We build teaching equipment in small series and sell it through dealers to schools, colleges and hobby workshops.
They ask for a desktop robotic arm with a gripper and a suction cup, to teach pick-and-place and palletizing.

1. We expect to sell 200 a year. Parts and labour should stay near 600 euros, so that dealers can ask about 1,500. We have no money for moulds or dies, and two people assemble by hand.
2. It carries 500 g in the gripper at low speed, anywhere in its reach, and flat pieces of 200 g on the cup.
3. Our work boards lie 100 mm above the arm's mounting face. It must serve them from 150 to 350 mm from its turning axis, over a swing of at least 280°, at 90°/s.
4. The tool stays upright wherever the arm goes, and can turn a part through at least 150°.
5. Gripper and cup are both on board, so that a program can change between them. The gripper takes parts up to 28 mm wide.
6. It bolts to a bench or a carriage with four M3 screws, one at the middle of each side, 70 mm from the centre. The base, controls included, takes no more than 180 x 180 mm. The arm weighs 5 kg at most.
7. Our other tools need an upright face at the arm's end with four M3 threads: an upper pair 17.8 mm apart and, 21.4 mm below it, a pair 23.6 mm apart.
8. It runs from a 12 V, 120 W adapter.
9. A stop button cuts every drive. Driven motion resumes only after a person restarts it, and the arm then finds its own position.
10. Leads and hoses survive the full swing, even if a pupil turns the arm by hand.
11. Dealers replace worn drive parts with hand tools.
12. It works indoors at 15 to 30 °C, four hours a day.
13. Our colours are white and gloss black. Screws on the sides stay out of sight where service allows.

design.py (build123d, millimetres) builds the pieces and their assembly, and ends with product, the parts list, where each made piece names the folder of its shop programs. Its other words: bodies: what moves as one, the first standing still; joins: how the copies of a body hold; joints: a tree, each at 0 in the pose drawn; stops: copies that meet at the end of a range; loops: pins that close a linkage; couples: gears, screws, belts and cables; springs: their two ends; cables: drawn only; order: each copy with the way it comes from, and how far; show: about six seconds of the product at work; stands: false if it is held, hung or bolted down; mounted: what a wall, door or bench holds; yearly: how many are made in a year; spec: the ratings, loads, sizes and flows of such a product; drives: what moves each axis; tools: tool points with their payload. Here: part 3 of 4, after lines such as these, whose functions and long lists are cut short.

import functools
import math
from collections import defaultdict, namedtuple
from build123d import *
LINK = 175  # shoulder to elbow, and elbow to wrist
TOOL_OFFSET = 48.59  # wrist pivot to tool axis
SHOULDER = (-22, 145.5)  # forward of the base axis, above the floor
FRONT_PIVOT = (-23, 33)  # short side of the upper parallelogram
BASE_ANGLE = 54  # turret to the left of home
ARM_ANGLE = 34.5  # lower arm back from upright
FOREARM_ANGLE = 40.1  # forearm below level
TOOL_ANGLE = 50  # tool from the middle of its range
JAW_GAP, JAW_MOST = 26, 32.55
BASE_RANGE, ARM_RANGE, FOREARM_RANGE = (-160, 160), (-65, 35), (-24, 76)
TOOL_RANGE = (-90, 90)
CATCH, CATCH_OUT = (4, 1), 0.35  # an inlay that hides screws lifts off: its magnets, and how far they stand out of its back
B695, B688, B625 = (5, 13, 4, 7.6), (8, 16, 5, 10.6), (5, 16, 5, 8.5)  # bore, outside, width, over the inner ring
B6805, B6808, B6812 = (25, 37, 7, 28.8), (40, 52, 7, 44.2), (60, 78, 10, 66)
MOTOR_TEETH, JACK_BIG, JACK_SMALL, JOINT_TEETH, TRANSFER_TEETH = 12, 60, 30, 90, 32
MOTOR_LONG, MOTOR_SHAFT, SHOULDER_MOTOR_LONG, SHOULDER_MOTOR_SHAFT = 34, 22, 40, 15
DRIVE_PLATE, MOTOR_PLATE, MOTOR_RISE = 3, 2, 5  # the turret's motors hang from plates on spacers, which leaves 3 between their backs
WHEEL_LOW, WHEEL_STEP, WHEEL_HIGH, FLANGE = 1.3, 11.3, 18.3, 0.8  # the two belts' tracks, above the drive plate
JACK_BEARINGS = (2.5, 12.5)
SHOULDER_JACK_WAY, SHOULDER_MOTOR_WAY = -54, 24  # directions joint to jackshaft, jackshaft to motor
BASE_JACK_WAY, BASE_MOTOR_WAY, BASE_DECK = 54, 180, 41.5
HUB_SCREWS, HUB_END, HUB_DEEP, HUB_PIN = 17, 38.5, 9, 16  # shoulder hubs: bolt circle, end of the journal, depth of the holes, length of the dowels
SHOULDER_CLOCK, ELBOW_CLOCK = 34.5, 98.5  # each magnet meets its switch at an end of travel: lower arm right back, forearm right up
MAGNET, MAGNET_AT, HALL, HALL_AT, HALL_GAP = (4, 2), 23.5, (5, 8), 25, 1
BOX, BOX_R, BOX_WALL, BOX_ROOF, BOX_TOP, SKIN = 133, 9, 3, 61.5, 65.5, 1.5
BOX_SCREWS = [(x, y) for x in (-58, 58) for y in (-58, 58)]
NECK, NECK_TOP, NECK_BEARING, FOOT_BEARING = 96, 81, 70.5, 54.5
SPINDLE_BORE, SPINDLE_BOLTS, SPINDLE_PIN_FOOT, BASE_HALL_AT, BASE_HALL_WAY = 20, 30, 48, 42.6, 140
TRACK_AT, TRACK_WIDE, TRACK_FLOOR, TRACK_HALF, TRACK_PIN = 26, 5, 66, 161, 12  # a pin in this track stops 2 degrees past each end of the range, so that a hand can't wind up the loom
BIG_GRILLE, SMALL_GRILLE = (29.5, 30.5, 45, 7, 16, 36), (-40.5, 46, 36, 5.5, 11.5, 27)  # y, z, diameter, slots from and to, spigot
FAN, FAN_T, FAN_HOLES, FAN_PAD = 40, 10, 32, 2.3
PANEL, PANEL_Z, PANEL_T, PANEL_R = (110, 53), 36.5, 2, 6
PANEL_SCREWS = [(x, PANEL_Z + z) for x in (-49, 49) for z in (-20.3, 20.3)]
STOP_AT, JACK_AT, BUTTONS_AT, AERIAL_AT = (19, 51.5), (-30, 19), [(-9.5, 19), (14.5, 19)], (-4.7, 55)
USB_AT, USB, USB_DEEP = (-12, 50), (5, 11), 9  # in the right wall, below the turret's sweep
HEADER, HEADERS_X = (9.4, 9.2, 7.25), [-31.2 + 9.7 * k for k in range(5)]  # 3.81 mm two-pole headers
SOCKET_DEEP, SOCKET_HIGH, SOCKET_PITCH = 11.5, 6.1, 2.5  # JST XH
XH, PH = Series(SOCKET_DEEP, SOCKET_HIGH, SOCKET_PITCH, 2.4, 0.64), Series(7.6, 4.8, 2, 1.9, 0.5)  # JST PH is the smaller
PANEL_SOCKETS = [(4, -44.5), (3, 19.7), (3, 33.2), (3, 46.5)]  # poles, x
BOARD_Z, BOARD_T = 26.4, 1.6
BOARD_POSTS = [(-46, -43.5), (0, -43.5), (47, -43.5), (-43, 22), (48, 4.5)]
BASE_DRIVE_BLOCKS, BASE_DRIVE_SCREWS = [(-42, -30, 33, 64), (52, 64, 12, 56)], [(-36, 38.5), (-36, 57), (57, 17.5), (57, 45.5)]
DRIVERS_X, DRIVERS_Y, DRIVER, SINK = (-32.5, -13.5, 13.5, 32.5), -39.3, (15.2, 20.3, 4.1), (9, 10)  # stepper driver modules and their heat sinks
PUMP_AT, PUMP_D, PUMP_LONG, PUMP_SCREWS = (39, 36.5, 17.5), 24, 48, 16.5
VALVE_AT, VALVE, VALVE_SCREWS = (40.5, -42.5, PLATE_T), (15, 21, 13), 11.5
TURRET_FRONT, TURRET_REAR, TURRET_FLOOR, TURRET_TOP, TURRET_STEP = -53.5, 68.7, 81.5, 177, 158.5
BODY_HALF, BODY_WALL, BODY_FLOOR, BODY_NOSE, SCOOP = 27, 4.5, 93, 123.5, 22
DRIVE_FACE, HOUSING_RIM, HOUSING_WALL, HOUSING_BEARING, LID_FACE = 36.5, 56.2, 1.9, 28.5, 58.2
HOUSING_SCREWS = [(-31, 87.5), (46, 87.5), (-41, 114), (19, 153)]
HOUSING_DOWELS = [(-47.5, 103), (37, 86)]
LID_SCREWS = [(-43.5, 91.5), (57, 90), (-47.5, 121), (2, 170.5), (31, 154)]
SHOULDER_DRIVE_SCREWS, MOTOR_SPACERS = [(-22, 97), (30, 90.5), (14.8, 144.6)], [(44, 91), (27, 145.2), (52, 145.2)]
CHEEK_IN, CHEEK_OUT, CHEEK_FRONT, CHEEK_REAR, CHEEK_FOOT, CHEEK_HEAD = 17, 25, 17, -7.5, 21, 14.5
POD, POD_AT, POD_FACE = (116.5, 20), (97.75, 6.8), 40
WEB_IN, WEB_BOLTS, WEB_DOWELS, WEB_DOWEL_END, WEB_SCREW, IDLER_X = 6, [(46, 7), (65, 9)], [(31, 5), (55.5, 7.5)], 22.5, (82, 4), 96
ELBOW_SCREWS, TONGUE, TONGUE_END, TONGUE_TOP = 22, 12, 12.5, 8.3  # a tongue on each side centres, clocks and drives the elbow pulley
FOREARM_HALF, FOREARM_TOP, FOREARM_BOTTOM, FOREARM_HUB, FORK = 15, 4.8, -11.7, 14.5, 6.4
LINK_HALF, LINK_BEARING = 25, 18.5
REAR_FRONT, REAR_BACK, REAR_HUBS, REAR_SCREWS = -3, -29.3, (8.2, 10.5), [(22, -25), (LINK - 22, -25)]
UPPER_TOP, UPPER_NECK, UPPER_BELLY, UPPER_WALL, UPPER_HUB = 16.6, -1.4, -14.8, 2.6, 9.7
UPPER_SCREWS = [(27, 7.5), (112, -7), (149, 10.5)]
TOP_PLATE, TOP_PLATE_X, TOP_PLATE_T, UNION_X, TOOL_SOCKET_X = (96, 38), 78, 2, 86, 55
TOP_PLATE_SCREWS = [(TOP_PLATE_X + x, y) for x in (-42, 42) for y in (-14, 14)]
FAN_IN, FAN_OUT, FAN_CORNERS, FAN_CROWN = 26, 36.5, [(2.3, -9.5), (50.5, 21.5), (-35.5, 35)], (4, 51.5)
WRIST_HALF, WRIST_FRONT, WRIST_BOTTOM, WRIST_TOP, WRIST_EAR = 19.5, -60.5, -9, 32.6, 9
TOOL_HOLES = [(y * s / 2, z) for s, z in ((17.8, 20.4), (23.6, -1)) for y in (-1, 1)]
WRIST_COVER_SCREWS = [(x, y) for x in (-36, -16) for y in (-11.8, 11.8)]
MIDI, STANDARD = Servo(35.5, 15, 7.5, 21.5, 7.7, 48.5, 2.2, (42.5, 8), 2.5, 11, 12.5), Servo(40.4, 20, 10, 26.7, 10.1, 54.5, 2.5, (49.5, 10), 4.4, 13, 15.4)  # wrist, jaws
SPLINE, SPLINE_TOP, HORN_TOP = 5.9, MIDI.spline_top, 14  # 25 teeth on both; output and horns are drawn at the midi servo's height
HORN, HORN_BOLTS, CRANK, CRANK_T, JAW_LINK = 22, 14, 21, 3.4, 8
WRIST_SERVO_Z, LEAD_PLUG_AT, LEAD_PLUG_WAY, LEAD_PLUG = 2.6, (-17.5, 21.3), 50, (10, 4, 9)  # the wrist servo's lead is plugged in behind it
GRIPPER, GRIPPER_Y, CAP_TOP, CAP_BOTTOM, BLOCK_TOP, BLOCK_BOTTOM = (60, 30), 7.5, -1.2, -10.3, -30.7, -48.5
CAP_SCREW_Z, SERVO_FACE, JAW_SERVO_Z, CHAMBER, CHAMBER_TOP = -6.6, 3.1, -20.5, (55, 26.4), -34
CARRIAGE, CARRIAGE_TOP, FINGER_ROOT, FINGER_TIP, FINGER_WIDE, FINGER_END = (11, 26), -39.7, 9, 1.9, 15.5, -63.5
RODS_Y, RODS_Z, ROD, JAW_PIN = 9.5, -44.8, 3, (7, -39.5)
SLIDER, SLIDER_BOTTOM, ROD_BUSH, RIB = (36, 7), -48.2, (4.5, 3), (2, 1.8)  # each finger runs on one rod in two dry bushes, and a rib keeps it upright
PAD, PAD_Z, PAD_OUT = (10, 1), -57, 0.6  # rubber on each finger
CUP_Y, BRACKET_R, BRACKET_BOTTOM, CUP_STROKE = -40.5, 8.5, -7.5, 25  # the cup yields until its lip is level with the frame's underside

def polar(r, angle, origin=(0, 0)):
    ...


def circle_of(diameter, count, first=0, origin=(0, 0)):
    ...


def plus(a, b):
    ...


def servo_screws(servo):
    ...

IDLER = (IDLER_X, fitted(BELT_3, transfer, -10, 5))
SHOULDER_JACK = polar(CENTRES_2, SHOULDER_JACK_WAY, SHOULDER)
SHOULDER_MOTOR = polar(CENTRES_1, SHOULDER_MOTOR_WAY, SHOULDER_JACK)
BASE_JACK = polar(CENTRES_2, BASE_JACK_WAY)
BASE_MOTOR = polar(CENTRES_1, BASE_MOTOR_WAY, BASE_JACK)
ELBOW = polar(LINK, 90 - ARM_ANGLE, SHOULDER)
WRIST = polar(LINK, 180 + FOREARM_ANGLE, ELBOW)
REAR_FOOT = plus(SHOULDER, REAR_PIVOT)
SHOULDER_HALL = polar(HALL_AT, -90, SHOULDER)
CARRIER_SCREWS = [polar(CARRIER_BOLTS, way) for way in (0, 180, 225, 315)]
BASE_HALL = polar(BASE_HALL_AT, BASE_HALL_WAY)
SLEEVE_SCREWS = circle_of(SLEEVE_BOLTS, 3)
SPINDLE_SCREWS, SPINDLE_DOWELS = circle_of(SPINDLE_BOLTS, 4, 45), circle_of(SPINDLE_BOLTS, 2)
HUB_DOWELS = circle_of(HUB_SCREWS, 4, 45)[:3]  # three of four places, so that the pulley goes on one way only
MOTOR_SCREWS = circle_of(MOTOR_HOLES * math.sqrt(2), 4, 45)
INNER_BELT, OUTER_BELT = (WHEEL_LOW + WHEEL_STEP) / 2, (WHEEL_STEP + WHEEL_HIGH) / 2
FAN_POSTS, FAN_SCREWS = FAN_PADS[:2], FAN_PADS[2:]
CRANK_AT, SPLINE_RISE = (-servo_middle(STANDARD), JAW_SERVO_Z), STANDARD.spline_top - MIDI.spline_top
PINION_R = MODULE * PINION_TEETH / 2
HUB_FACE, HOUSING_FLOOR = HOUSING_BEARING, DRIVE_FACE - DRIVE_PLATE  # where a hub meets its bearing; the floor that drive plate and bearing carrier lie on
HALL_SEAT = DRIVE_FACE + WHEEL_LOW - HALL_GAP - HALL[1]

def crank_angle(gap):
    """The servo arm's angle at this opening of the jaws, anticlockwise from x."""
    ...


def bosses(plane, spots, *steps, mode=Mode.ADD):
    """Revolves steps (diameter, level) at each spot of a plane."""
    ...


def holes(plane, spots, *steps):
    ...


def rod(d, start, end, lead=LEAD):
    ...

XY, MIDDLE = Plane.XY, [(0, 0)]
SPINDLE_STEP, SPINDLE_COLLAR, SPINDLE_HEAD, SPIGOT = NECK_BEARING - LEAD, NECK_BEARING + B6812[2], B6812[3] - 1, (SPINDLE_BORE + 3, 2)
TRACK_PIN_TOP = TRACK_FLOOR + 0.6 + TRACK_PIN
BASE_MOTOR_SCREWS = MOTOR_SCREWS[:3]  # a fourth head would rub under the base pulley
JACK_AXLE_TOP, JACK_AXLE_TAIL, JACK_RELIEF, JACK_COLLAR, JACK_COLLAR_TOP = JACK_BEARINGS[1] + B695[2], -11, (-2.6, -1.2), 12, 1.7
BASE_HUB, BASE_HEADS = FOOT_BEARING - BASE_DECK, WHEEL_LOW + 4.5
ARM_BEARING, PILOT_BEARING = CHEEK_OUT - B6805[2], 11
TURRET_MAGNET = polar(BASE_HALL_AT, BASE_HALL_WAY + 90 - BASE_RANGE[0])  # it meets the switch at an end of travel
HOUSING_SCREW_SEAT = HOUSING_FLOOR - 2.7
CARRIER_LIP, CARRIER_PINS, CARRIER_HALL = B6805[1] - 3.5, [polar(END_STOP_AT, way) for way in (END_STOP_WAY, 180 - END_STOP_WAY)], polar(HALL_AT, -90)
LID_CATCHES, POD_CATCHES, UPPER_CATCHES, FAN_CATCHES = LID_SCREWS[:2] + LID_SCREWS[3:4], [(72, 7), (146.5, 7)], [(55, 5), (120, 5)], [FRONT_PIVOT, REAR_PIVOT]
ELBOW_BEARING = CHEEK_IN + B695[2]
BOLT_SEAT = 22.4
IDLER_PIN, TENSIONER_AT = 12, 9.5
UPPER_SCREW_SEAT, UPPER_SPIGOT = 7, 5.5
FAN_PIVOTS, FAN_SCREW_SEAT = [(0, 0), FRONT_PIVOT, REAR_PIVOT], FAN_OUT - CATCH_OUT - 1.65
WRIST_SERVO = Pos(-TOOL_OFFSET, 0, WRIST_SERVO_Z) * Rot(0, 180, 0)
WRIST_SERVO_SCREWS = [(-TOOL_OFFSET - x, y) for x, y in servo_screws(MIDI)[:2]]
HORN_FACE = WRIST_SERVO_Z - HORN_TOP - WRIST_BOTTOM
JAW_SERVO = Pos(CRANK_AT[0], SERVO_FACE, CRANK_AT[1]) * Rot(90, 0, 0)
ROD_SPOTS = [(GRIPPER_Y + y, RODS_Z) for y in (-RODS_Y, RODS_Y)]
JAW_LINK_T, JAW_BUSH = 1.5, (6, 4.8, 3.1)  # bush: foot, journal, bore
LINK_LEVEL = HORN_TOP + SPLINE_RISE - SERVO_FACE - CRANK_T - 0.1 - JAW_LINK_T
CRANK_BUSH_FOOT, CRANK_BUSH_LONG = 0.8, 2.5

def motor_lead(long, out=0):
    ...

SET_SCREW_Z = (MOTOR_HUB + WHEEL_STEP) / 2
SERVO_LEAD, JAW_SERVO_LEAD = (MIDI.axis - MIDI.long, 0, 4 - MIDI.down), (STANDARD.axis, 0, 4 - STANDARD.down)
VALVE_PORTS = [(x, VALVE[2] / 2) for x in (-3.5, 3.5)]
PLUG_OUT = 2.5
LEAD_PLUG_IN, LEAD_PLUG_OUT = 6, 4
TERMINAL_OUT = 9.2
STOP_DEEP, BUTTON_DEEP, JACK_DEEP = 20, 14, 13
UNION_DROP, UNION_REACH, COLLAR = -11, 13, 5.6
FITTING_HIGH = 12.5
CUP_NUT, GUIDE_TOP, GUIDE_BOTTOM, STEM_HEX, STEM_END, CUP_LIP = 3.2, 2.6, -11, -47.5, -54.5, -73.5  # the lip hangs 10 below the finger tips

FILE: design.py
def make_cup():
    folds = [(d, CUP_LIP + z) for d, z in ((15.5, 0), (15.5, 0.5), (9.5, 3.2), (13.6, 5.2), (13.6, 6), (9.5, 7.8), (13.6, 9.4), (13.6, 10.2), (10, 11.8))]
    with BuildPart() as cup:
        bosses(XY, MIDDLE, *folds, *rod(13, CUP_LIP + 12, STEM_END, 0.6))
        holes(XY, MIDDLE, (14.3, CUP_LIP), *((d - 2, z) for d, z in folds[2:]), (4, CUP_LIP + 12.4), (4, STEM_END - 6), (5, STEM_END - 3), (4, STEM_END - 3), (4, STEM_END))
    return cup.part


# ================================================================ where each copy stands, what it moves with, and how it goes in
def level(x, z, out, side):
    """A place at a level on the left (1) or the right (-1), whose z points outward."""
    return Pos(x, -side * out, z) * Rot(90 * side, 0, 0)


def under(x, y, z):
    return Pos(x, y, z) * Rot(180, 0, 0)


def upright(spot):
    return Pos(spot[0], 0, spot[1])


def at(frame, *point):
    return [round(v, 4) for v in (frame * Pos(*point)).position]


def toward(frame, *way):
    return [round(v, 6) for v in (frame * Pos(*way)).position - frame.position]


BASE = Location()
TURRET = Rot(0, 0, BASE_ANGLE - 90)
ARM = TURRET * upright(SHOULDER) * Rot(0, ARM_ANGLE - 90, 0)
REAR = TURRET * upright(REAR_FOOT) * Rot(0, ARM_ANGLE - 90, 0)
PLATES = TURRET * upright(ELBOW)
HAND = TURRET * upright(WRIST)
FORE = HAND * Rot(0, -FOREARM_ANGLE, 0)
UPPER = HAND * upright(FRONT_PIVOT) * Rot(0, -FOREARM_ANGLE, 0)
TOOL = HAND * Pos(-TOOL_OFFSET, 0, WRIST_BOTTOM) * Rot(0, 0, TOOL_ANGLE - 90)
BOARD = Pos(0, 0, BOARD_Z)
UP, DOWN, SIDES = (0, 0, 1), (0, 0, -1), ((1, "Left"), (-1, "Right"))
PLACES, BODIES, JOINS, ORDER, MOTORS, COUPLES, JOINTS = defaultdict(list), defaultdict(list, base=[]), [], [], {}, [], []


def copy(piece, body, place):
    PLACES[piece].append(place)
    BODIES[body].append(name := f"{piece}-{len(PLACES[piece])}")
    return name


def put(steps, names, way=None, travel=60):
    steps.append({"put": names, **({"from": way, "travel": travel} if way else {})})


def fit(steps, piece, body, place, way=UP, travel=60, on=None, how="press"):
    """One copy, which comes in from way in its own coordinates."""
    put(steps, [name := copy(piece, body, place)], toward(place, *way) if steps else None, travel)
    JOINS.extend([name, other, how] for other in ([on] if isinstance(on, str) else on or []))
    return name


def fit_all(steps, piece, body, places, travel=30, on=None, how="press"):
    """Screws, pins or inserts that go in side by side."""
    put(steps, names := [copy(piece, body, place) for place in places], toward(places[0], *UP), travel)
    JOINS.extend([name, on, how] for name in names if on)
    return names


def fit_unit(steps, parts, place, way=UP, travel=60):
    """The parts (piece, body) of one bought unit."""
    put(steps, names := [copy(piece, body, place) for piece, body in parts], toward(place, *way) if steps else None, travel)
    return names


def fit_bearing(steps, size, place, outer, inner, housing):
    rings = fit_unit(steps, [(f"Bearing {size} outer ring", outer), (f"Bearing {size} inner ring", inner)], place, travel=30)
    JOINS.append([rings[0], housing, "press"])
    return rings[1]


def fit_group(steps, name, group, frame, way, travel=100):
    steps.append({"group": name, "steps": group})
    put(steps, ["@" + name], toward(frame, *way), travel)


def pressed(name, *others):
    JOINS.extend([name, other, "press"] for other in others)


def hinge(name, on, moves, frame, axis=UP, **more):
    JOINTS.append({"name": name, "type": "hinge", "on": on, "moves": moves, "at": at(frame, 0, 0, 0), "axis": toward(frame, *axis), **more})


def fit_jack_pulley(steps, name, carrier, on_jack, jack_way, axle):
    group, wheel = [], f"{name} jackshaft"
    double = fit(group, "Jack pulley", wheel, on_jack * Rot(0, 0, jack_way + 180 / JACK_SMALL))
    pressed(axle, *(fit_bearing(group, 695, on_jack * place, wheel, carrier, double) for place in (under(0, 0, JACK_BEARINGS[0] + B695[2]), Pos(0, 0, JACK_BEARINGS[1]))))
    fit_group(steps, f"{name} jack pulley", group, on_jack, UP, 30)
    fit(steps, "Washer M3", carrier, on_jack * Pos(0, 0, JACK_AXLE_TOP))
    fit(steps, "Button screw M3x6", carrier, on_jack * Pos(0, 0, JACK_AXLE_TOP + 0.5))
    hinge(wheel, carrier, wheel, on_jack)
    return double


def fit_motor(steps, name, carrier, on_motor, motor_way, kind, long, face, plate, screws):
    """A stepper behind its plate, with its pulley."""
    rotor, case, spun = f"{name} rotor", on_motor * Pos(0, 0, face) * Rot(0, 0, -90), on_motor * Rot(0, 0, motor_way + 180 / MOTOR_TEETH)
    motor = [copy(f"{kind} caps", carrier, case), copy(f"{kind} stator", carrier, case), copy(f"{kind} shaft", rotor, spun * Pos(0, 0, face))]
    put(steps, motor, toward(on_motor, *DOWN))
    fit_all(steps, "Button screw M3x6", carrier, [on_motor * Pos(*s, face + plate) for s in screws])
    small = fit(steps, "Motor pulley", rotor, spun)
    fit(steps, "Set screw M3x4", rotor, spun * Pos(6, 0, SET_SCREW_Z) * Rot(0, 90, 0), travel=8)
    hinge(rotor, carrier, rotor, on_motor)
    MOTORS[name] = (motor[0], motor[2], case, long)
    return small


def fit_belts(steps, name, joint, carrier, on_joint, on_jack, jack_way, motor_way, big, double, small):
    """The joint belt goes on first: it runs under the motor belt, between jackshaft and motor."""
    second = copy("Joint belt", carrier, on_joint * Pos(0, 0, INNER_BELT) * Rot(0, 0, jack_way))
    first = copy("Motor belt", carrier, on_jack * Pos(0, 0, OUTER_BELT) * Rot(0, 0, motor_way))
    steps.extend({"put": [loop], "in_place": "wound"} for loop in (second, first))
    COUPLES.append({"follows": f"{name} jackshaft", "drive": joint, "between": [double, big], "belt": second})
    COUPLES.append({"follows": f"{name} rotor", "drive": f"{name} jackshaft", "between": [small, double], "belt": first})


def fit_base_drive(pulley):
    """Built with both belts on the bench; the joint belt slides onto the base pulley as the drive goes in. All its fixings face down."""
    group, frame = [], Pos(0, 0, BASE_DECK)
    on_jack = frame * Pos(*BASE_JACK)
    fit(group, "Base drive plate", "base", frame * Pos(0, 0, -DRIVE_PLATE))
    axle = fit(group, "Jack axle", "base", on_jack)
    fit(group, "Large washer M5", "base", on_jack * under(0, 0, -DRIVE_PLATE))
    fit(group, "Lock nut M5", "base", on_jack * under(0, 0, -DRIVE_PLATE - 1))
    small = fit_motor(group, "base", "base", frame * Pos(*BASE_MOTOR), BASE_MOTOR_WAY, "Motor", MOTOR_LONG, -DRIVE_PLATE, DRIVE_PLATE, BASE_MOTOR_SCREWS)
    double = fit_jack_pulley(group, "base", "base", on_jack, BASE_JACK_WAY, axle)
    fit_belts(group, "base", "base", "base", frame, on_jack, BASE_JACK_WAY, BASE_MOTOR_WAY, pulley, double, small)
    fit_group(ORDER, "base drive", group, frame, DOWN, 70)
    fit_all(ORDER, "Button screw M3x8", "base", [under(*s, BASE_DECK - DRIVE_PLATE) for s in BASE_DRIVE_SCREWS])


# sockets under the controller: what each serves, poles, mouth x and y, the way it turns
BOARD_SOCKETS = {
    "tool": (5, 0, -16, 180), "shoulder motor": (4, 14.7, -16, 180), "elbow motor": (4, -14.7, -16, 180), "usb": (3, 50, -32, 90), "shoulder home": (3, 26.9, -16, 180), "elbow home": (3, -26.9, -16, 180),
    "base motor": (4, -17.2, 8.5, 180), "base home": (3, -29.6, 8.5, 180), "fan": (2, -39.5, 8.5, 180), "pump": (2, 15, 8.5, 180), "valve": (2, 23.5, 5.5, 180), "buttons": (4, 39, 0, 0),
}
SMALL_SOCKETS = ["usb", "buttons", "valve"]  # of the PH series; with the tool's fifth pole, this lets a lead fit only sockets of its own pin-out
POWER_HEADERS = {"supply": (2, -43, -22, -90), "stop": (2, -43, -11.5, -90)}
PANEL_FACE = -BOX / 2 - PANEL_T


def socket_size(name):
    return f"{BOARD_SOCKETS[name][0]}{' PH' * (name in SMALL_SOCKETS)}"


def socket_place(name):
    _, x, y, turn = {**BOARD_SOCKETS, **POWER_HEADERS}[name]
    return BOARD * Pos(x, y, 0) * Rot(0, 0, turn) * Rot(0, 180, 0)

def fit_base():
    inside, wall = BOX / 2 - BOX_WALL, Rot(0, 90, 0)
    box = fit(ORDER, "Base box", "base", BASE)
    fit_all(ORDER, "Insert M3x4", "base", [Pos(FAN_PAD - inside, *s) * wall for s in FAN_SCREWS], 10, box)
    fit_all(ORDER, "Insert M3x6", "base", [under(*s, BASE_DECK) for s in BASE_DRIVE_SCREWS], 45, box)
    ORDER.append({"put": [copy(piece, "base", Pos(FAN_PAD - inside, *BIG_GRILLE[:2]) * wall) for piece in ("Fan frame", "Fan rotor")], "path": [[3.4, 0, 0], [0, 0, -55]]})
    fit_all(ORDER, "Cap screw M3x14", "base", [Pos(FAN_PAD - inside + FAN_T, *s) * wall for s in FAN_SCREWS], 15)
    # The large bearing goes onto the spindle by its inner ring, then into the sleeve by its outer ring; the small one follows from below, pressed on both rings.
    group, shaft = [], []
    sleeve = fit(group, "Bearing sleeve", "base", BASE)
    spindle = fit(shaft, "Spindle", "turret", TURRET)
    pressed(spindle, fit_bearing(shaft, 6812, under(0, 0, SPINDLE_COLLAR), "base", "turret", sleeve))
    fit(shaft, "Dowel 4x12", "turret", TURRET * under(TRACK_AT, 0, TRACK_PIN_TOP), on=spindle)
    keys = fit_all(shaft, "Dowel 4x40", "turret", [TURRET * Pos(*s, SPINDLE_PIN_FOOT) for s in SPINDLE_DOWELS], 50, spindle)
    fit_group(group, "spindle", shaft, BASE, UP, 50)
    pressed(spindle, fit_bearing(group, 6808, under(0, 0, FOOT_BEARING + B6808[2]), "base", "turret", sleeve))
    fit_group(ORDER, "main bearing", group, BASE, UP, 40)
    fit_all(ORDER, "Button screw M4x8", "base", [under(*s, BOX_ROOF) for s in SLEEVE_SCREWS])
    fit(ORDER, "Hall switch", "base", Pos(*BASE_HALL, NECK_TOP - HALL[1]), on=sleeve, how="glue")
    fit(ORDER, "Neck", "base", BASE, on=box, how="glue")
    fit(ORDER, "Top skin", "base", Pos(0, 0, BOX_TOP), on=box, how="glue")
    fit(ORDER, "USB socket", "base", Pos(BOX / 2, *USB_AT) * wall, on=box, how="glue")
    group = []
    body = fit(group, "Turret body", "turret", TURRET, on=keys)
    fit_all(group, "Insert M4x6", "turret", [TURRET * under(*s, TURRET_FLOOR) for s in SPINDLE_SCREWS], on=body)
    fit(group, "Magnet 4x2", "turret", TURRET * under(*TURRET_MAGNET, TURRET_FLOOR + MAGNET[1]), on=body, how="glue")
    for side, _ in SIDES:
        fit_all(group, "Dowel 3x10", "turret", [TURRET * level(*s, BODY_HALF - 5, side) for s in HOUSING_DOWELS], on=body)
    fit_group(ORDER, "turret body", group, BASE, UP)
    pulley = fit(ORDER, "Base pulley", "turret", TURRET * Pos(0, 0, BASE_DECK), DOWN, on=keys)
    fit_all(ORDER, "Cap screw M4x40", "turret", [TURRET * under(*s, BASE_DECK + BASE_HEADS) for s in SPINDLE_SCREWS], 50)
    fit_base_drive(pulley)

    group, edge = [], PANEL_FACE
    board = fit(group, "Controller", "base", BOARD)
    fit_all(group, "Terminal header", "base", [BOARD * Pos(x, edge, BOARD_T) for x in HEADERS_X], on=board, how="solder")
    fit_all(group, "Stepper driver", "base", [BOARD * Pos(x, DRIVERS_Y, BOARD_T) for x in DRIVERS_X], on=board, how="solder")
    for poles, x in PANEL_SOCKETS:
        fit(group, f"Socket {poles}", "base", BOARD * Pos(x, edge, BOARD_T), on=board, how="solder")
    sockets = {name: fit(group, f"Socket {socket_size(name)}", "base", socket_place(name), on=board, how="solder") for name in BOARD_SOCKETS}
    sockets.update(zip(POWER_HEADERS, fit_all(group, "Terminal header", "base", [socket_place(name) for name in POWER_HEADERS], on=board, how="solder")))
    ORDER.extend([{"group": "controller", "steps": group}, {"put": ["@controller"], "path": [[0, 0, -2.5], [0, 8.5, 0], [0, 0, -50]]}])
    fit_all(ORDER, "Pan screw 2.9x9.5", "base", [under(*s, BOARD_Z) for s in BOARD_POSTS])

    group, face = [], level(0, 0, BOX / 2, 1)
    fit(group, "Panel", "base", face)
    fit_unit(group, [("Stop button body", "base"), ("Stop button head", "base")], face * Pos(*STOP_AT, PANEL_T))
    fit(group, "Stop button nut", "base", face * under(*STOP_AT, 0))
    fit(group, "Power jack", "base", face * Pos(*JACK_AT), DOWN)
    fit(group, "Jack nut", "base", face * Pos(*JACK_AT, PANEL_T))
    for spot, colour in zip(BUTTONS_AT, ("Green", "Yellow")):
        pressed(*fit_unit(group, [("Push button", "base"), (f"{colour} button cap", "base")], face * Pos(*spot), DOWN))
        fit(group, "Button nut", "base", face * Pos(*spot, PANEL_T))
    fit_group(ORDER, "panel", group, face, UP, 50)
    fit_all(ORDER, "Sunk screw 2.5x8", "base", [face * Pos(*s, PANEL_T) for s in PANEL_SCREWS])
    for piece, (y, z, *_) in (("Large grille", BIG_GRILLE), ("Small grille", SMALL_GRILLE)):
        fit(ORDER, piece, "base", Pos(-BOX / 2, y, z) * Rot(0, 0, -90) * Rot(90, 0, 0), on=box, how="glue")
    return sockets


def close_base(sockets):
    """Last of all, when every lead and the hose have come down the spindle."""
    for name in BOARD_SOCKETS:
        fit(ORDER, f"Plug {socket_size(name)}", "base", socket_place(name), (0, -1, 0), 6.5, sockets[name])
    for name in POWER_HEADERS:
        fit(ORDER, "Terminal plug", "base", socket_place(name), (0, -1, 0), 8, sockets[name])
    group = []
    fit(group, "Base plate", "base", BASE)
    pump = fit(group, "Vacuum pump", "base", Pos(*PUMP_AT) * Rot(90, 0, 0), (0, 1, 0))
    fit(group, "Pump clamp", "base", Pos(*PUMP_AT), on=pump, how="clamp")
    fit_all(group, "Pan screw 2.9x13", "base", [Pos(*PUMP_AT) * Pos(*s, 3.5) for s in circle_of(2 * PUMP_SCREWS, 2)])
    valve = fit(group, "Vacuum valve", "base", Pos(*VALVE_AT) * Rot(0, 0, 180))
    fit(group, "Valve clamp", "base", Pos(*VALVE_AT) * Pos(0, 0, VALVE[2]), on=valve, how="clamp")
    fit_all(group, "Pan screw 2.9x9.5", "base", [Pos(*VALVE_AT) * Pos(*s, VALVE[2] + 3) for s in circle_of(2 * VALVE_SCREWS, 2)])
    fit_group(ORDER, "base plate", group, BASE, DOWN, 50)
    fit_all(ORDER, "Sunk screw 3x16", "base", [under(*s, 0) for s in BOX_SCREWS])


def fit_inlay(steps, piece, body, frame, side, host):
    fit(steps, piece, body, frame, (0, -side, 0), 20, host, "glue")


def fit_cover(steps, piece, body, frame, side, catches, face, keepers):
    """An inlay that lifts off; its magnets cling to the keepers, which are screw heads or magnets."""
    group = []
    cover = fit(group, piece, body, frame)
    magnets = fit_all(group, "Magnet 4x1", body, [frame * level(*s, CATCH_OUT - face - CATCH[1], -side) for s in catches], 10, cover, "glue")
    JOINS.extend([magnet, keeper, "magnet"] for magnet, keeper in zip(magnets, keepers))
    fit_group(steps, piece.lower(), group, frame, (0, -side, 0), 20)


def fit_keepers(steps, body, frame, side, catches, face, host):
    return fit_all(steps, "Magnet 4x2", body, [frame * level(*s, face - CATCH_OUT - MAGNET[1], side) for s in catches], 10, host, "glue")


SHOULDER_HUB, ELBOW_HUB = ARM * Rot(0, -SHOULDER_CLOCK, 0), ARM * Rot(0, -ELBOW_CLOCK, 0)


def fit_hub(steps, body, hub, side, host):
    fit_all(steps, "Insert M3x6", body, [hub * level(*s, HUB_END, side) for s in circle_of(HUB_SCREWS, 4)], on=host)
    fit_all(steps, "Dowel 4x16", body, [hub * level(0, 0, HUB_END - HUB_DEEP, side) * Pos(*s) for s in HUB_DOWELS], on=host)


def fit_web(steps, side, hand):
    group = []
    web = fit(group, f"{hand} web", "lower arm", ARM)
    fit(group, "Insert M3x3", "lower arm", ARM * under(IDLER_X, -side * TENSIONER_AT, CHEEK_REAR), on=web)
    fit_group(steps, f"{hand.lower()} web", group, ARM, (0, 1, 0), 60)


def lower_arm_steps():
    steps, halves, elbow_rings = [], {}, []
    for side, hand in SIDES:
        half = halves[side] = steps if side > 0 else []
        cheek_copy = fit(half, f"{hand} cheek", "lower arm", ARM)
        elbow_rings.append(fit_bearing(half, 695, ARM * level(LINK, 0, -ELBOW_BEARING, -side), "lower arm", "elbow plates", cheek_copy))
    left, right = "Left cheek-1", "Right cheek-1"
    fit_all(steps, "Dowel 4x45", "lower arm", [ARM * level(*s, -WEB_DOWEL_END, -1) for s in WEB_DOWELS], on=left)  # they locate both webs and the other cheek
    fit_web(steps, 1, "Left")
    fit(steps, "Pan screw 2.9x16", "lower arm", ARM * level(*WEB_SCREW, CHEEK_OUT - 1, 1))
    fit_hub(halves[-1], "lower arm", SHOULDER_HUB, -1, right)
    fit_all(halves[-1], "Lock nut M3", "lower arm", [ARM * level(*s, BOLT_SEAT, -1) for s in WEB_BOLTS])

    hub_ring, group = fit_bearing(steps, 6805, ARM * level(0, 0, ARM_BEARING, 1), "lower arm", "elbow shaft", left), []
    pulley = fit(group, "Shoulder pulley", "elbow shaft", ELBOW_HUB, on=hub_ring)
    fit_hub(group, "elbow shaft", ELBOW_HUB, 1, pulley)
    pilot, place = [], ARM * level(0, 0, PILOT_BEARING, -1)  # the pin is pressed into its bearing on the bench; the right cheek slips over it
    ring = fit_bearing(pilot, 688, place, "elbow shaft", "lower arm", pulley)
    fit(pilot, "Dowel 8x14", "lower arm", place, on=ring)
    fit_group(group, "pilot bearing", pilot, place, UP, 30)
    fit_group(steps, "shoulder pulley", group, ARM, (0, 1, 0), 60)

    group = []
    fit(group, "Elbow pulley", "forearm", FORE * Pos(LINK, 0, 0))
    group.append({"put": [copy("Transfer belt", "lower arm", ARM * level(0, 0, 0, 1))], "in_place": "wound"})  # before the fork shuts it in
    forearm = fit(group, "Forearm", "forearm", FORE, (-1, 0, 0), 200)
    fit_all(group, "Sunk screw 2.5x25", "forearm", [FORE * level(*s, FOREARM_HALF, 1) for s in circle_of(ELBOW_SCREWS, 3, 180, (LINK, 0))], 35)
    # The axle takes its left bearing on the bench, to a depth stop, and goes in with it; its free end stands on the anvil while the right one is pressed on.
    shaft, seats = [], {side: FORE * level(LINK, 0, FOREARM_HALF - B695[2], side) for side, _ in SIDES}
    axle = fit(shaft, "Elbow axle", "elbow plates", PLATES * level(0, 0, 0, 1), on=elbow_rings)
    pressed(axle, fit_bearing(shaft, 695, seats[1], "forearm", "elbow plates", forearm))
    fit_group(group, "elbow axle", shaft, seats[1], UP, 80)
    pressed(axle, fit_bearing(group, 695, seats[-1], "forearm", "elbow plates", forearm))
    for side, hand in SIDES:
        fit_inlay(group, f"{hand} forearm inlay", "forearm", FORE, side, forearm)
        fit(group, "Elbow spacer", "elbow plates", PLATES * level(0, 0, FOREARM_HALF, side))
    fit_group(steps, "forearm", group, ARM, (0, 1, 0), 80)

    group = []  # until the idler is in, the belt has 7 of slack
    idler_pin = fit(group, "Dowel 5x24", "lower arm", ARM * level(*IDLER, -IDLER_PIN, 1))
    for side, _ in SIDES:
        rings = fit_unit(group, [("Bearing 625 outer ring", "idler" if side > 0 else "second idler"), ("Bearing 625 inner ring", "lower arm")], ARM * level(*IDLER, 0, side))
        pressed(idler_pin, rings[1])
    fit_group(steps, "idler", group, ARM, (0, 1, 0), 40)
    fit_web(steps, -1, "Right")
    fit_group(steps, "right cheek", halves[-1], ARM, (0, 1, 0), 60)
    fit(steps, "Pan screw 2.9x16", "lower arm", ARM * level(*WEB_SCREW, CHEEK_OUT - 1, -1))
    fit_all(steps, "Cap screw M3x50", "lower arm", [ARM * level(*s, BOLT_SEAT, 1) for s in WEB_BOLTS], 70)
    fit_all(steps, "Set screw M3x6", "lower arm", [ARM * under(IDLER_X, y, IDLER[1] - B625[0] / 2 - 6) for y in (-TENSIONER_AT, TENSIONER_AT)])  # they push the idler in
    for side, hand in SIDES:
        keepers = fit_keepers(steps, "lower arm", ARM, side, POD_CATCHES, POD_FACE, f"{hand} cheek-1")
        fit_cover(steps, f"{hand} pod inlay", "lower arm", ARM, side, POD_CATCHES, POD_FACE, keepers)
    return steps


def rear_link_steps():
    steps, right, rings = [], [], defaultdict(list)
    for (side, hand), half in zip(SIDES, (steps, right)):
        link = fit(half, f"{hand} rear link", "rear link", REAR)
        for x, body in ((0, "turret"), (LINK, "elbow plates")):
            rings[body].append(fit_bearing(half, 695, REAR * level(x, 0, -LINK_BEARING - B695[2], -side), "rear link", body, link))
        fit_inlay(half, f"{hand} rear inlay", "rear link", REAR, side, link)
    for x, body in ((0, "turret"), (LINK, "elbow plates")):
        fit(steps, "Link axle", body, REAR * level(x, 0, 0, -1), on=rings[body])
    fit_group(steps, "right rear link", right, REAR, (0, 1, 0), 50)
    fit(steps, "Rear cover", "rear link", REAR, DOWN)
    for side, _ in SIDES:
        fit_all(steps, "Sunk screw 2.5x16", "rear link", [REAR * level(*s, LINK_HALF, side) for s in REAR_SCREWS])
    return steps


def fit_housing(side, hand, name, body):
    """One shoulder housing, whose bearing carries the body named."""
    group = []
    housing = fit(group, f"{hand} housing", "turret", TURRET, on="Link axle-1" if side > 0 else None)
    holder, place = [], TURRET * level(*SHOULDER, 0, side) * Rot(0, 0, 90 - 90 * side)
    carrier = fit(holder, "Bearing carrier", "turret", place, on=housing)
    ring = fit_bearing(holder, 6805, place * Pos(0, 0, HOUSING_BEARING), "turret", body, carrier)
    fit_group(group, f"{name} bearing", holder, place, UP, 40)
    fit_all(group, "Sunk screw 2.5x8", "turret", [place * Pos(*s, DRIVE_FACE) for s in CARRIER_SCREWS])
    fit(group, "Dowel 4x8", "turret", place * Pos(*CARRIER_PINS[side < 0], HOUSING_FLOOR), on=carrier)
    fit(group, "Hall switch", "turret", TURRET * level(*SHOULDER_HALL, HALL_SEAT, side), on=housing, how="glue")
    fit_all(group, "Insert M3x6", "turret", [TURRET * level(*s, HOUSING_FLOOR, side) for s in SHOULDER_DRIVE_SCREWS], on=housing)
    fit_group(ORDER, f"{name} housing", group, TURRET, (0, -side, 0), 50)
    fit_all(ORDER, "Pan screw 2.9x16", "turret", [TURRET * level(*s, HOUSING_SCREW_SEAT, side) for s in HOUSING_SCREWS])
    return ring


def sheet(side, low, thick):
    """The place of a flat piece that serves both sides."""
    return TURRET * level(0, 0, side * low - thick * (side < 0), 1)


def fit_shoulder_drive(side, hand, name, body):
    group, hub = [], (ELBOW_HUB if side > 0 else SHOULDER_HUB) * level(0, 0, DRIVE_FACE, side)
    pulley = fit(group, "Joint pulley", body, hub)
    fit(group, "Magnet 4x2", body, hub * under(-MAGNET_AT, 0, WHEEL_LOW + MAGNET[1]), on=pulley, how="glue")
    fit_group(ORDER, f"{name} joint pulley", group, hub, UP, 40)
    fit_all(ORDER, "Cap screw M3x16", body, [hub * Pos(*s, WHEEL_STEP) for s in circle_of(HUB_SCREWS, 4)])

    on_joint, on_jack, on_motor = (TURRET * level(*s, DRIVE_FACE, side) for s in (SHOULDER, SHOULDER_JACK, SHOULDER_MOTOR))
    group, motor, jack_way, motor_way = [], [], side * SHOULDER_JACK_WAY, side * SHOULDER_MOTOR_WAY
    fit(group, "Shoulder drive plate", "turret", sheet(side, HOUSING_FLOOR, DRIVE_PLATE))
    axle = fit(group, "Jack axle", "turret", on_jack)
    fit(group, "Lock nut M5", "turret", on_jack * under(0, 0, -DRIVE_PLATE))
    fit_all(group, "Spacer M3x5", "turret", [TURRET * level(*s, DRIVE_FACE, side) for s in MOTOR_SPACERS])
    fit(motor, "Motor plate", "turret", sheet(side, DRIVE_FACE + MOTOR_RISE, MOTOR_PLATE))
    small = fit_motor(motor, name, "turret", on_motor, motor_way, "Shoulder motor", SHOULDER_MOTOR_LONG, MOTOR_RISE, MOTOR_PLATE, MOTOR_SCREWS)
    fit_group(group, f"{name} motor", motor, on_motor, UP, 50)
    fit_all(group, "Button screw M3x10", "turret", [TURRET * level(*s, DRIVE_FACE + MOTOR_RISE + MOTOR_PLATE, side) for s in MOTOR_SPACERS])
    double = fit_jack_pulley(group, name, "turret", on_jack, jack_way, axle)
    fit_group(ORDER, f"{name} drive", group, on_jack, UP, 70)
    fit_all(ORDER, "Button screw M3x8", "turret", [TURRET * level(*s, DRIVE_FACE, side) for s in SHOULDER_DRIVE_SCREWS])
    fit_belts(ORDER, name, "shoulder" if side < 0 else "elbow shaft", "turret", on_joint, on_jack, jack_way, motor_way, pulley, double, small)
    fit(ORDER, f"{hand} lid", "turret", TURRET, (0, -side, 0))
    screws = fit_all(ORDER, "Sunk screw 2.5x10", "turret", [TURRET * level(*s, LID_FACE - CATCH_OUT, side) for s in LID_SCREWS])
    fit_cover(ORDER, f"{hand} lid inlay", "turret", TURRET, side, LID_CATCHES, LID_FACE, [screws[LID_SCREWS.index(s)] for s in LID_CATCHES])


def fit_turret():
    pressed("Right cheek-1", fit_housing(-1, "Right", "shoulder", "lower arm"))
    fit_group(ORDER, "lower arm", lower_arm_steps(), TURRET, (0, -1, 0), 110)
    fit_group(ORDER, "rear link", rear_link_steps(), TURRET, (0, -1, 0), 110)
    pressed("Link axle-1", "Right housing-1")
    fit(ORDER, "Shoulder spacer", "elbow shaft", ARM * level(0, 0, CHEEK_OUT, 1))
    pressed("Shoulder pulley-1", fit_housing(1, "Left", "elbow", "elbow shaft"))
    fit_shoulder_drive(-1, "Right", "shoulder", "lower arm")
    fit_shoulder_drive(1, "Left", "elbow", "elbow shaft")


TOP, LEAD_SOCKET = UPPER * Pos(0, 0, UPPER_TOP), HAND * upright(LEAD_PLUG_AT) * Rot(0, 90 - LEAD_PLUG_WAY, 0)
TOOL_SOCKET = TOP * Pos(TOOL_SOCKET_X, -SOCKET_HIGH / 2, TOP_PLATE_T) * Rot(-90, 0, 0)


def fit_upper_arm():
    group, ear, low_rings, top_rings, rings = [], WRIST_HALF - B695[2], [], [], []
    block = fit(group, "Wrist block", "wrist", HAND)
    fit_all(group, "Insert M3x4", "wrist", [HAND * Pos(WRIST_FRONT, *s) * Rot(0, -90, 0) for s in TOOL_HOLES], on=block)
    put(group, [copy("Wrist servo", "wrist", HAND * WRIST_SERVO), copy("Wrist servo output", "tool", TOOL * under(0, 0, WRIST_SERVO_Z - WRIST_BOTTOM))], list(DOWN))
    fit_all(group, "Pan screw 2.2x9.5", "wrist", [HAND * under(*s, WRIST_SERVO_Z - MIDI.ear_t) for s in WRIST_SERVO_SCREWS])
    fit(group, "Wrist cover", "wrist", HAND, DOWN)
    fit_all(group, "Sunk screw 2.5x10", "wrist", [HAND * under(*s, WRIST_BOTTOM) for s in WRIST_COVER_SCREWS])
    lead_socket = fit(group, "Servo socket", "wrist", LEAD_SOCKET, UP, 20, block, "glue")
    for side, hand in SIDES:
        low_rings.append(fit_bearing(group, "F695", HAND * level(0, 0, ear, side), "wrist", "forearm", block))
        top_rings.append(fit_bearing(group, 695, HAND * level(*FRONT_PIVOT, ear, side), "wrist", "upper link", block))
        fit_inlay(group, f"{hand} wrist inlay", "wrist", HAND, side, block)
    fit(group, "Wrist axle", "upper link", UPPER * level(0, 0, 0, 1), on=top_rings + ["Left upper link-1", "Right upper link-1"])
    fit_tool(group)
    fit_group(ORDER, "wrist", group, HAND, (-1, 0, 0), 50)
    fit(ORDER, "Dowel 5x40", "forearm", FORE * level(0, 0, -20, 1), on=["Forearm-1", *low_rings])
    fit(ORDER, "Servo plug", "wrist", LEAD_SOCKET, travel=12, on=lead_socket)
    for side, hand in SIDES:
        group = []
        link = fit(group, f"{hand} upper link", "upper link", UPPER)
        rings.append(fit_bearing(group, 695, UPPER * level(LINK, 0, -LINK_BEARING - B695[2], -side), "upper link", "elbow plates", link))
        if side > 0:
            axle = fit(group, "Link axle", "elbow plates", UPPER * level(LINK, 0, 0, -1))
        fit_group(ORDER, f"{hand.lower()} upper link", group, UPPER, (0, -side, 0), 80)
    pressed(axle, *rings)
    fit_all(ORDER, "Pan screw 2.9x16", "upper link", [UPPER * level(*s, UPPER_SCREW_SEAT, 1) for s in UPPER_SCREWS], 40)

    group, union = [], TOP * Pos(UNION_X, 0, 0)
    plate = fit(group, "Top plate", "upper link", TOP)
    put(group, [copy("Hose union", "upper link", union), copy("Union collar", "upper link", union * Pos(0, 0, TOP_PLATE_T + 3))], toward(union, *DOWN))
    pressed("Union collar-1", "Hose union-1")
    fit(group, "Panel nut M10", "upper link", union * Pos(0, 0, TOP_PLATE_T))
    socket = fit(group, "Socket 3", "upper link", TOOL_SOCKET, (0, -1, 0), on=plate, how="glue")
    fit_group(ORDER, "top plate", group, TOP, UP, 40)
    fit_all(ORDER, "Sunk screw 2.5x10", "upper link", [TOP * Pos(*s, TOP_PLATE_T) for s in TOP_PLATE_SCREWS])
    fit(ORDER, "Plug 3", "upper link", TOOL_SOCKET, (0, -1, 0), 20, socket)
    for side, hand in SIDES:
        keepers = fit_keepers(ORDER, "upper link", UPPER, side, UPPER_CATCHES, LINK_HALF, f"{hand} upper link-1")
        fit_cover(ORDER, f"{hand} upper inlay", "upper link", UPPER, side, UPPER_CATCHES, LINK_HALF, keepers)
        fit(ORDER, f"{hand} elbow plate", "elbow plates", PLATES, (0, -side, 0))
        screws = fit_all(ORDER, "Button screw M3x8", "elbow plates", [PLATES * level(*s, FAN_SCREW_SEAT, side) for s in FAN_PIVOTS])
        fit_cover(ORDER, f"{hand} elbow inlay", "elbow plates", PLATES, side, FAN_CATCHES, FAN_OUT, screws[1:])


CUP = TOOL * Pos(0, CUP_Y, 0)
CRANK_FRAME = TOOL * JAW_SERVO * Pos(0, 0, SPLINE_RISE) * Rot(0, 0, crank_angle(JAW_GAP))
CRANK_TIP = polar(CRANK, crank_angle(JAW_GAP), CRANK_AT)
FINGER_PIN = plus(JAW_PIN, (JAW_GAP / 2, 0))
FINGERS = [TOOL * Pos(0, GRIPPER_Y, 0) * Rot(0, 0, turn) * Pos(JAW_GAP / 2, 0, 0) for turn in (0, 180)]


def fit_tool(steps):
    horn = TOOL * under(0, 0, WRIST_SERVO_Z - WRIST_BOTTOM)
    fit(steps, "Disc horn", "tool", horn)
    fit(steps, "Button screw M3x6", "tool", horn * Pos(0, 0, HORN_TOP))
    group = []
    fit(group, "Gripper cap", "tool", TOOL)
    stem = []
    fit_unit(stem, [("Cup guide", "tool"), ("Cup stem", "cup"), ("Cup spring", "tool")], CUP)
    fit(stem, "Panel nut M10", "tool", CUP * Pos(0, 0, BRACKET_BOTTOM - CUP_NUT))
    fit_group(group, "cup stem", stem, CUP, DOWN, 40)
    fit(group, "Panel nut M10", "tool", CUP * Pos(0, 0, CAP_TOP))
    put(group, [copy("Cup fitting", "cup", CUP * Pos(0, 0, GUIDE_TOP + 1)), copy("Fitting collar", "cup", CUP * Pos(0, 0, GUIDE_TOP + 1 + FITTING_HIGH))], list(UP))
    pressed("Fitting collar-1", "Cup fitting-1")
    fit(group, "Suction cup", "cup", CUP, DOWN, on="Cup stem-1", how="snap")
    fit_group(steps, "gripper cap", group, TOOL, DOWN, 40)
    fit_all(steps, "Button screw M3x6", "tool", [TOOL * under(*s, HORN_FACE - 3.8) for s in circle_of(HORN_BOLTS, 4, 45)])

    group, centre = [], TOOL * Pos(0, GRIPPER_Y, 0)
    frame = fit(group, "Gripper frame", "tool", TOOL)
    pinion = []
    fit(pinion, "Pinion pin", "tool", centre, on=frame)
    fit(pinion, "Pinion", "pinion", centre)
    fit_group(group, "pinion", pinion, TOOL, DOWN, 30)
    for place, body in zip(FINGERS, ("driven finger", "second finger")):
        finger = []
        name = fit(finger, "Finger", body, place)
        fit(finger, "Finger pad", body, place * Pos(PAD[1], 0, PAD_Z) * Rot(0, 90, 0), DOWN, 10, name, "glue")
        for x, turn in ((CARRIAGE[0] - ROD_BUSH[1], 90), (CARRIAGE[0] - SLIDER[0] + ROD_BUSH[1], -90)):
            fit(finger, "Rod bush", body, place * Pos(x, -RODS_Y, RODS_Z) * Rot(0, turn, 0), travel=10, on=name)
        if body == "driven finger":
            fit(finger, "Insert M3x4", body, place * level(*JAW_PIN, CARRIAGE[1] / 2, 1), on=name)
        fit_group(group, body, finger, TOOL, DOWN, 30)
    fit_all(group, "Finger rod", "tool", [TOOL * Pos(0, *s) * Rot(0, 90, 0) for s in ROD_SPOTS], 70, frame)
    put(group, [copy("Jaw servo", "tool", TOOL * JAW_SERVO), copy("Jaw servo output", "crank", CRANK_FRAME)], toward(TOOL, *UP))  # its lead passes behind the frame
    fit_all(group, "Pan screw 2.9x9.5", "tool", [TOOL * JAW_SERVO * Pos(*s, STANDARD.ear_t) for s in servo_screws(STANDARD)])
    fit(group, "Jaw bush", "driven finger", TOOL * level(*FINGER_PIN, CARRIAGE[1] / 2 - GRIPPER_Y, 1))
    crank = []
    fit(crank, "Servo arm", "crank", CRANK_FRAME)
    fit(crank, "Button screw M3x6", "crank", CRANK_FRAME * Pos(CRANK, 0, HORN_TOP))
    fit(crank, "Jaw link", "jaw link", TOOL * level(*CRANK_TIP, LINK_LEVEL, 1) * Rot(0, 0, math.degrees(math.atan2(FINGER_PIN[1] - CRANK_TIP[1], FINGER_PIN[0] - CRANK_TIP[0]))), DOWN)
    fit(crank, "Crank bush", "crank", CRANK_FRAME * Pos(CRANK, 0, HORN_TOP - CRANK_T - CRANK_BUSH_LONG), DOWN)
    fit_group(group, "crank", crank, CRANK_FRAME, UP, 30)
    fit(group, "Button screw M3x6", "crank", CRANK_FRAME * Pos(0, 0, HORN_TOP))
    fit(group, "Button screw M3x8", "driven finger", TOOL * level(*FINGER_PIN, LINK_LEVEL + JAW_LINK_T + 0.1, 1))
    fit_group(steps, "gripper", group, TOOL, DOWN, 40)
    for way in (-1, 1):
        fit(steps, "Sunk screw 2x10", "tool", TOOL * Pos(way * GRIPPER[0] / 2, GRIPPER_Y, CAP_SCREW_Z) * Rot(0, way * 90, 0))


def about(limits, now):
    return [round(v - now, 3) for v in limits]


def set_joints():
    y = (0, 1, 0)
    hinge("base", "base", "turret", BASE, range=about(BASE_RANGE, BASE_ANGLE))
    hinge("shoulder", "turret", "lower arm", ARM, y, range=about(ARM_RANGE, ARM_ANGLE))
    hinge("elbow plates", "lower arm", "elbow plates", PLATES, y)
    hinge("rear link", "turret", "rear link", REAR, y)
    # The forearm's angle counts from level. It reaches its lowest only with the lower arm leaning forward; the controller keeps 15 degrees between them.
    hinge("elbow", "elbow plates", "forearm", PLATES, (0, -1, 0), range=about(FOREARM_RANGE, FOREARM_ANGLE), after={"shoulder": -50})
    hinge("elbow shaft", "turret", "elbow shaft", ARM, (0, -1, 0))
    hinge("idler", "lower arm", "idler", ARM * upright(IDLER), y)
    hinge("second idler", "lower arm", "second idler", ARM * upright(IDLER), y)
    hinge("wrist", "forearm", "wrist", HAND, y)
    hinge("upper link", "elbow plates", "upper link", PLATES * upright(FRONT_PIVOT), y)
    hinge("tool", "wrist", "tool", TOOL, range=about(TOOL_RANGE, TOOL_ANGLE))
    # Both fingers move, so 46 of the 90 degrees that the controller allows the servo give the whole opening.
    hinge("jaws", "tool", "crank", CRANK_FRAME, range=about((crank_angle(0.1), crank_angle(JAW_MOST)), crank_angle(JAW_GAP)))
    hinge("jaw link", "crank", "jaw link", TOOL * level(*CRANK_TIP, LINK_LEVEL, 1))
    hinge("pinion", "tool", "pinion", TOOL * Pos(0, GRIPPER_Y, 0))
    for name, place in zip(("driven finger", "second finger"), FINGERS):
        JOINTS.append({"name": name, "type": "slide", "on": "tool", "moves": name, "at": at(place, 0, 0, RODS_Z), "axis": toward(place, 1, 0, 0)})
    JOINTS.append({"name": "cup", "type": "slide", "on": "tool", "moves": "cup", "at": at(CUP, 0, 0, 0), "axis": list(UP), "range": [0, CUP_STROKE]})
    COUPLES.insert(0, {"follows": "elbow shaft", "drive": "elbow", "between": ["Shoulder pulley-1", "Elbow pulley-1"], "belt": "Transfer belt-1"})
    COUPLES.append({"follows": "pinion", "drive": "driven finger", "ratio": math.degrees(1 / PINION_R), "between": ["Pinion-1", "Finger-1"]})
    COUPLES.append({"follows": "second finger", "drive": "pinion", "ratio": math.radians(PINION_R), "between": ["Finger-2", "Pinion-1"]})


SOCKETS = fit_base()
fit_turret()
fit_upper_arm()
close_base(SOCKETS)
set_joints()


# ================================================================ cables and hoses
def on(body, frame, *points):
    return [(body, Vector(at(frame, *point))) for point in points]

def lead(d, finish, corners):
    """A cable along corners (body, point), each rounded to 3.2 diameters."""
    ways = [(b - a).normalized() for (_, a), (_, b) in zip(corners, corners[1:])]
    through = [(*corners[0], ways[0])]
    for (body, corner), before, after in zip(corners[1:], ways, ways[1:]):
        reach = 3.2 * d * math.tan(math.radians(before.get_angle(after)) / 2)
        through += [(body, corner - before * reach, before), (body, corner + after * reach, after)] if reach > 0.5 else [(body, corner, (before + after).normalized())]
    return cable(d, finish, through + [(*corners[-1], ways[-1])])


def arch(d, finish, points, first, last):
    """A cable that hangs free through points (body, point); it leaves along first and arrives along last."""
    ways = [((b - a).normalized() + (c - b).normalized()).normalized() for (_, a), (_, b), (_, c) in zip(points, points[1:], points[2:])]
    return cable(d, finish, [(*point, Vector(way).normalized()) for point, way in zip(points, [first, *ways, last])])


def cable(d, finish, through):
    return {"d": d, "finish": finish, "through": [[body, [round(v, 2) for v in point], [round(v, 3) for v in way]] for body, point, way in through]}


def plug(name, corner, beside=0):
    """The back of a plug under the controller, and the first corner of its lead."""
    back, z = (TERMINAL_OUT, 3.6) if name in POWER_HEADERS else (PLUG_OUT, 3)
    return on("base", socket_place(name), (beside, -back, z), (beside, -back - corner, z))


def in_base(*points):
    return on("base", BASE, *points)


def up_spindle(x, y, foot, head):
    return in_base((x, y, foot)) + on("turret", BASE, (x, y, head))


def up_arm(y):
    """From the turret's floor through the rear link and under the elbow hood into the upper link."""
    return (on("turret", TURRET, (11, y, 120), (13.5, y, 145)) + on("rear link", REAR, (42, y, -14), (74, y + 10, -16), (110, y - 10, -16), (142, y, -19), (LINK + 10, y, -9))
            + on("elbow plates", PLATES, (22, y, 38), (-4, y, 44)) + on("upper link", UPPER, (LINK - 6, y, 9.5), (157, y, 3.9), (138, y, 3.9)))


def to_motor(name, body):
    *_, case, long = MOTORS[name]
    return on(body, case, motor_lead(long, 9), motor_lead(long))


def shoulder_leads(name, side):
    x = -side
    motor = plug(f"{name} motor", 4.5) + up_spindle(5 * x, 1, 22, SHOULDER_MOTOR[1]) + to_motor(name, "turret")
    home = plug(f"{name} home", 6) + up_spindle(6 * x, -4, 18, 96) + on("turret", TURRET, (SHOULDER_HALL[0], -side * 20, 100), (SHOULDER_HALL[0], -side * 20, SHOULDER_HALL[1]), (SHOULDER_HALL[0], -side * HALL_SEAT, SHOULDER_HALL[1]))
    return [lead(2.5, WIRE, motor), lead(1.8, WIRE, home)]


def base_wires(k, colour):
    """One core (k is -1 or 1) of each pair in the base: supply, stop button, pump, valve, fan and the two push buttons."""
    jack, stop, pump_end = JACK_AT[0] - 2.5 * k, STOP_AT[0] + 3 * k, PUMP_AT[1] + PUMP_LONG / 2
    return [
        lead(2, colour, plug("supply", 8 - k, 1.9 * k) + in_base((k - 60, -42, 17 + k), (jack, -43 - k, JACK_AT[1]), (jack, JACK_DEEP - BOX / 2, JACK_AT[1]))),
        lead(2, POWER, plug("stop", 8 - k, 1.9 * k) + in_base((k - 60, k - 35, STOP_AT[1]), (stop, k - 35, STOP_AT[1]), (stop, PANEL_FACE + STOP_DEEP + 4, STOP_AT[1]))),
        lead(1.3, colour, plug("pump", 4, 1.25 * k) + in_base((20 + k, 26, 29), (20 + k, 48, 29), (21 + k, pump_end + 0.5, PUMP_AT[2] + 6 * k), (PUMP_AT[0] - 4, pump_end - 0.5, PUMP_AT[2] + 2 * k))),
        lead(1.3, colour, plug("valve", 8, k * PH.pitch / 2) + in_base((23 + k, 16, 7), (23 + k, k - 50, 7), (VALVE_AT[0] - VALVE[0] / 2, k - 50, 9))),
        lead(1.2, colour, plug("fan", 6 + k, 1.25 * k) + in_base((1.25 * k - 39.5, 20 + k, 12), (FAN_PAD + FAN_T + BOX_WALL - BOX / 2, 20 + k, 12))),
        *(lead(1.2, colour, plug("buttons", 7.5 + k * 0.6, math.copysign(PH.pitch * (1 - k / 2), -x)) + in_base((x + 2 * k, -11, 17), (x + 2 * k, -40, z), (x + 2 * k, BUTTON_DEEP - BOX / 2, z))) for x, z in BUTTONS_AT),
    ]


WIRE, POWER, HOSE = "black rubber", "red rubber", "#0c0c10 plastic"
VALVE_TIP, PUMP_TIP = VALVE_AT[1] + VALVE[1] / 2 + 13, PUMP_AT[1] - PUMP_LONG / 2 - 6
VALVE_Z, PORT = VALVE_AT[2] + VALVE[2] / 2, VALVE_PORTS[1][0]
CABLES = [
    *(wire for k, colour in ((-1, POWER), (1, WIRE)) for wire in base_wires(k, colour)),
    lead(1.8, WIRE, plug("usb", 9.2) + in_base((61.7, -32, USB_AT[1]), (47, -28, USB_AT[1]), (47, *USB_AT), (BOX / 2 - USB_DEEP, *USB_AT))),
    lead(1.8, WIRE, plug("base home", 6.5) + in_base((-29.6, 18.5, 33), (*BASE_HALL, 47), (*BASE_HALL, NECK_TOP - HALL[1]))),
    lead(2.4, WIRE, plug("base motor", 7.8) + in_base((-36, 18.8, 9.9)) + to_motor("base", "base")),
    *shoulder_leads("shoulder", -1),
    *shoulder_leads("elbow", 1),
    # vacuum: pump to valve, valve to the union on the upper link, union to the cup
    arch(4, HOSE, in_base((PUMP_AT[0] + 5, PUMP_TIP, PUMP_AT[2] - 5), (VALVE_AT[0] + PORT, VALVE_TIP, VALVE_Z)), (0, -1, 0), (0, -1, 0)),
    lead(4, HOSE, in_base((VALVE_AT[0] - PORT, VALVE_TIP, VALVE_Z), (VALVE_AT[0] - PORT, -3, VALVE_Z)) + up_spindle(0, 4, VALVE_Z, 98) + up_arm(0)
         + on("upper link", TOP, (118, 0, UNION_DROP), (UNION_X + UNION_REACH, 0, UNION_DROP))),
    arch(4, HOSE, on("upper link", TOP, (UNION_X, 0, TOP_PLATE_T + 5.3)) + on("wrist", HAND, (-18, -11, 121), (-66, -25, 84)) + on("cup", CUP, (0, 0, GUIDE_TOP + FITTING_HIGH + 3.3)), toward(TOP, *UP), DOWN),
    # servos: one four-core loom to the socket on the upper link; from there three cores to each, plugged in at the wrist and, in spiral wrap, at that socket
    lead(3, WIRE, plug("tool", 9.5) + up_spindle(0, -4, 23.4, 100)[1:] + up_arm(4) + on("upper link", TOP, (TOOL_SOCKET_X + 25, 9, -20), (TOOL_SOCKET_X, 0, -20), (TOOL_SOCKET_X, 0, TOP_PLATE_T - SOCKET_DEEP))),
    # the wrist servo's lead hangs in a bow, which the forearm's lowest angle draws out
    arch(2, WIRE, on("upper link", TOP, (TOOL_SOCKET_X - 2.5, 0, TOP_PLATE_T - SOCKET_DEEP)) + on("upper link", UPPER, (50.5, 0.5, 1), (43, 0, -4.5), (33.5, -11, -15), (25.5, -10.5, -17))
         + on("wrist", HAND, (-5.5, -1, 34)) + on("wrist", LEAD_SOCKET, (0, 0, LEAD_PLUG[2] + LEAD_PLUG_OUT)), toward(TOP, *DOWN), toward(LEAD_SOCKET, *DOWN)),
    arch(1.3, POWER, on("wrist", HAND * WRIST_SERVO, SERVO_LEAD) + on("wrist", LEAD_SOCKET, (0, 0, 0)), toward(HAND, 1, 0, 0), toward(LEAD_SOCKET, *UP)),
    # the gripper's lead stands off the wrist's side, with length for an easy bend when the tool has turned right round
    arch(5, HOSE, on("upper link", TOP, (TOOL_SOCKET_X, 0, TOP_PLATE_T + PLUG_OUT), (41, -7, 10.5)) + on("wrist", HAND, (-22.5, -35.5, 62.5), (-21.5, -36, 29), (-4.5, -36.5, -4.5), (-1.5, -8, -21))
         + on("tool", TOOL * JAW_SERVO, JAW_SERVO_LEAD), toward(TOP, -0.7, -0.3, 0.65), toward(TOOL, -1, 0, 0)),
]


# ================================================================ the product
WHITE, BLACK, GREY, GLOSS, STEEL = "#e6e5dc plastic", "#1e1f24 plastic", "#3c3e46 plastic", "#07070b gloss paint", "stainless steel"
STEPPER = "NEMA stepper motor 17, 42 x 34, D shaft 5 x 22, 0.26 N m, 1.3 A"
SHOULDER_STEPPER = "NEMA stepper motor 17, 42 x 40, D shaft 5 x 15, 0.42 N m, 1.7 A"
SERVO_NAME = "hobby servo MG996R type, 40.4 x 20, metal gears, 5 V 1.7 A, 0.92 N m, 180 deg"
WRIST_SERVO_NAME = "hobby servo midi 35.5 x 15, metal gears, ball bearings, 5 V 1.5 A, 0.6 N m, 180 deg, one lug"
RATIO = JACK_BIG / MOTOR_TEETH * JOINT_TEETH / JACK_SMALL
STEPPERS = {"base": (0.26, 1.3, 1.3, 2), "shoulder": (0.42, 1.7, 2.1, 2), "elbow": (0.42, 1.7, 1.7, 3)}  # holding N m, at so many A in both phases; the driver's setting; belts
# In sixteenth steps the setting is the crest of a sine. Each belt passes 95 %, and a stepper is run at half of what it holds.
PEAK = {name: torque * crest / math.sqrt(2) / amps * RATIO * 0.95**belts for name, (torque, amps, crest, belts) in STEPPERS.items()}


def thread(male, d, start, end, pitch=None):
    return {"male": male, "d": d, "pitch": pitch or {3: 0.5, 4: 0.7, 5: 0.8}[d], "from": list(start), "to": list(end)}


def made(folder, material, finish, **more):
    return {"folder": folder, "material": material, "finish": finish, **more}


def unit(name, material, finish, grams, **more):
    return {"bought": name, "material": material, "finish": finish, "grams": grams, **more}


MOTOR_THREADS = [thread(False, 3, (*s, 0), (*s, -4.5)) for s in MOTOR_SCREWS]
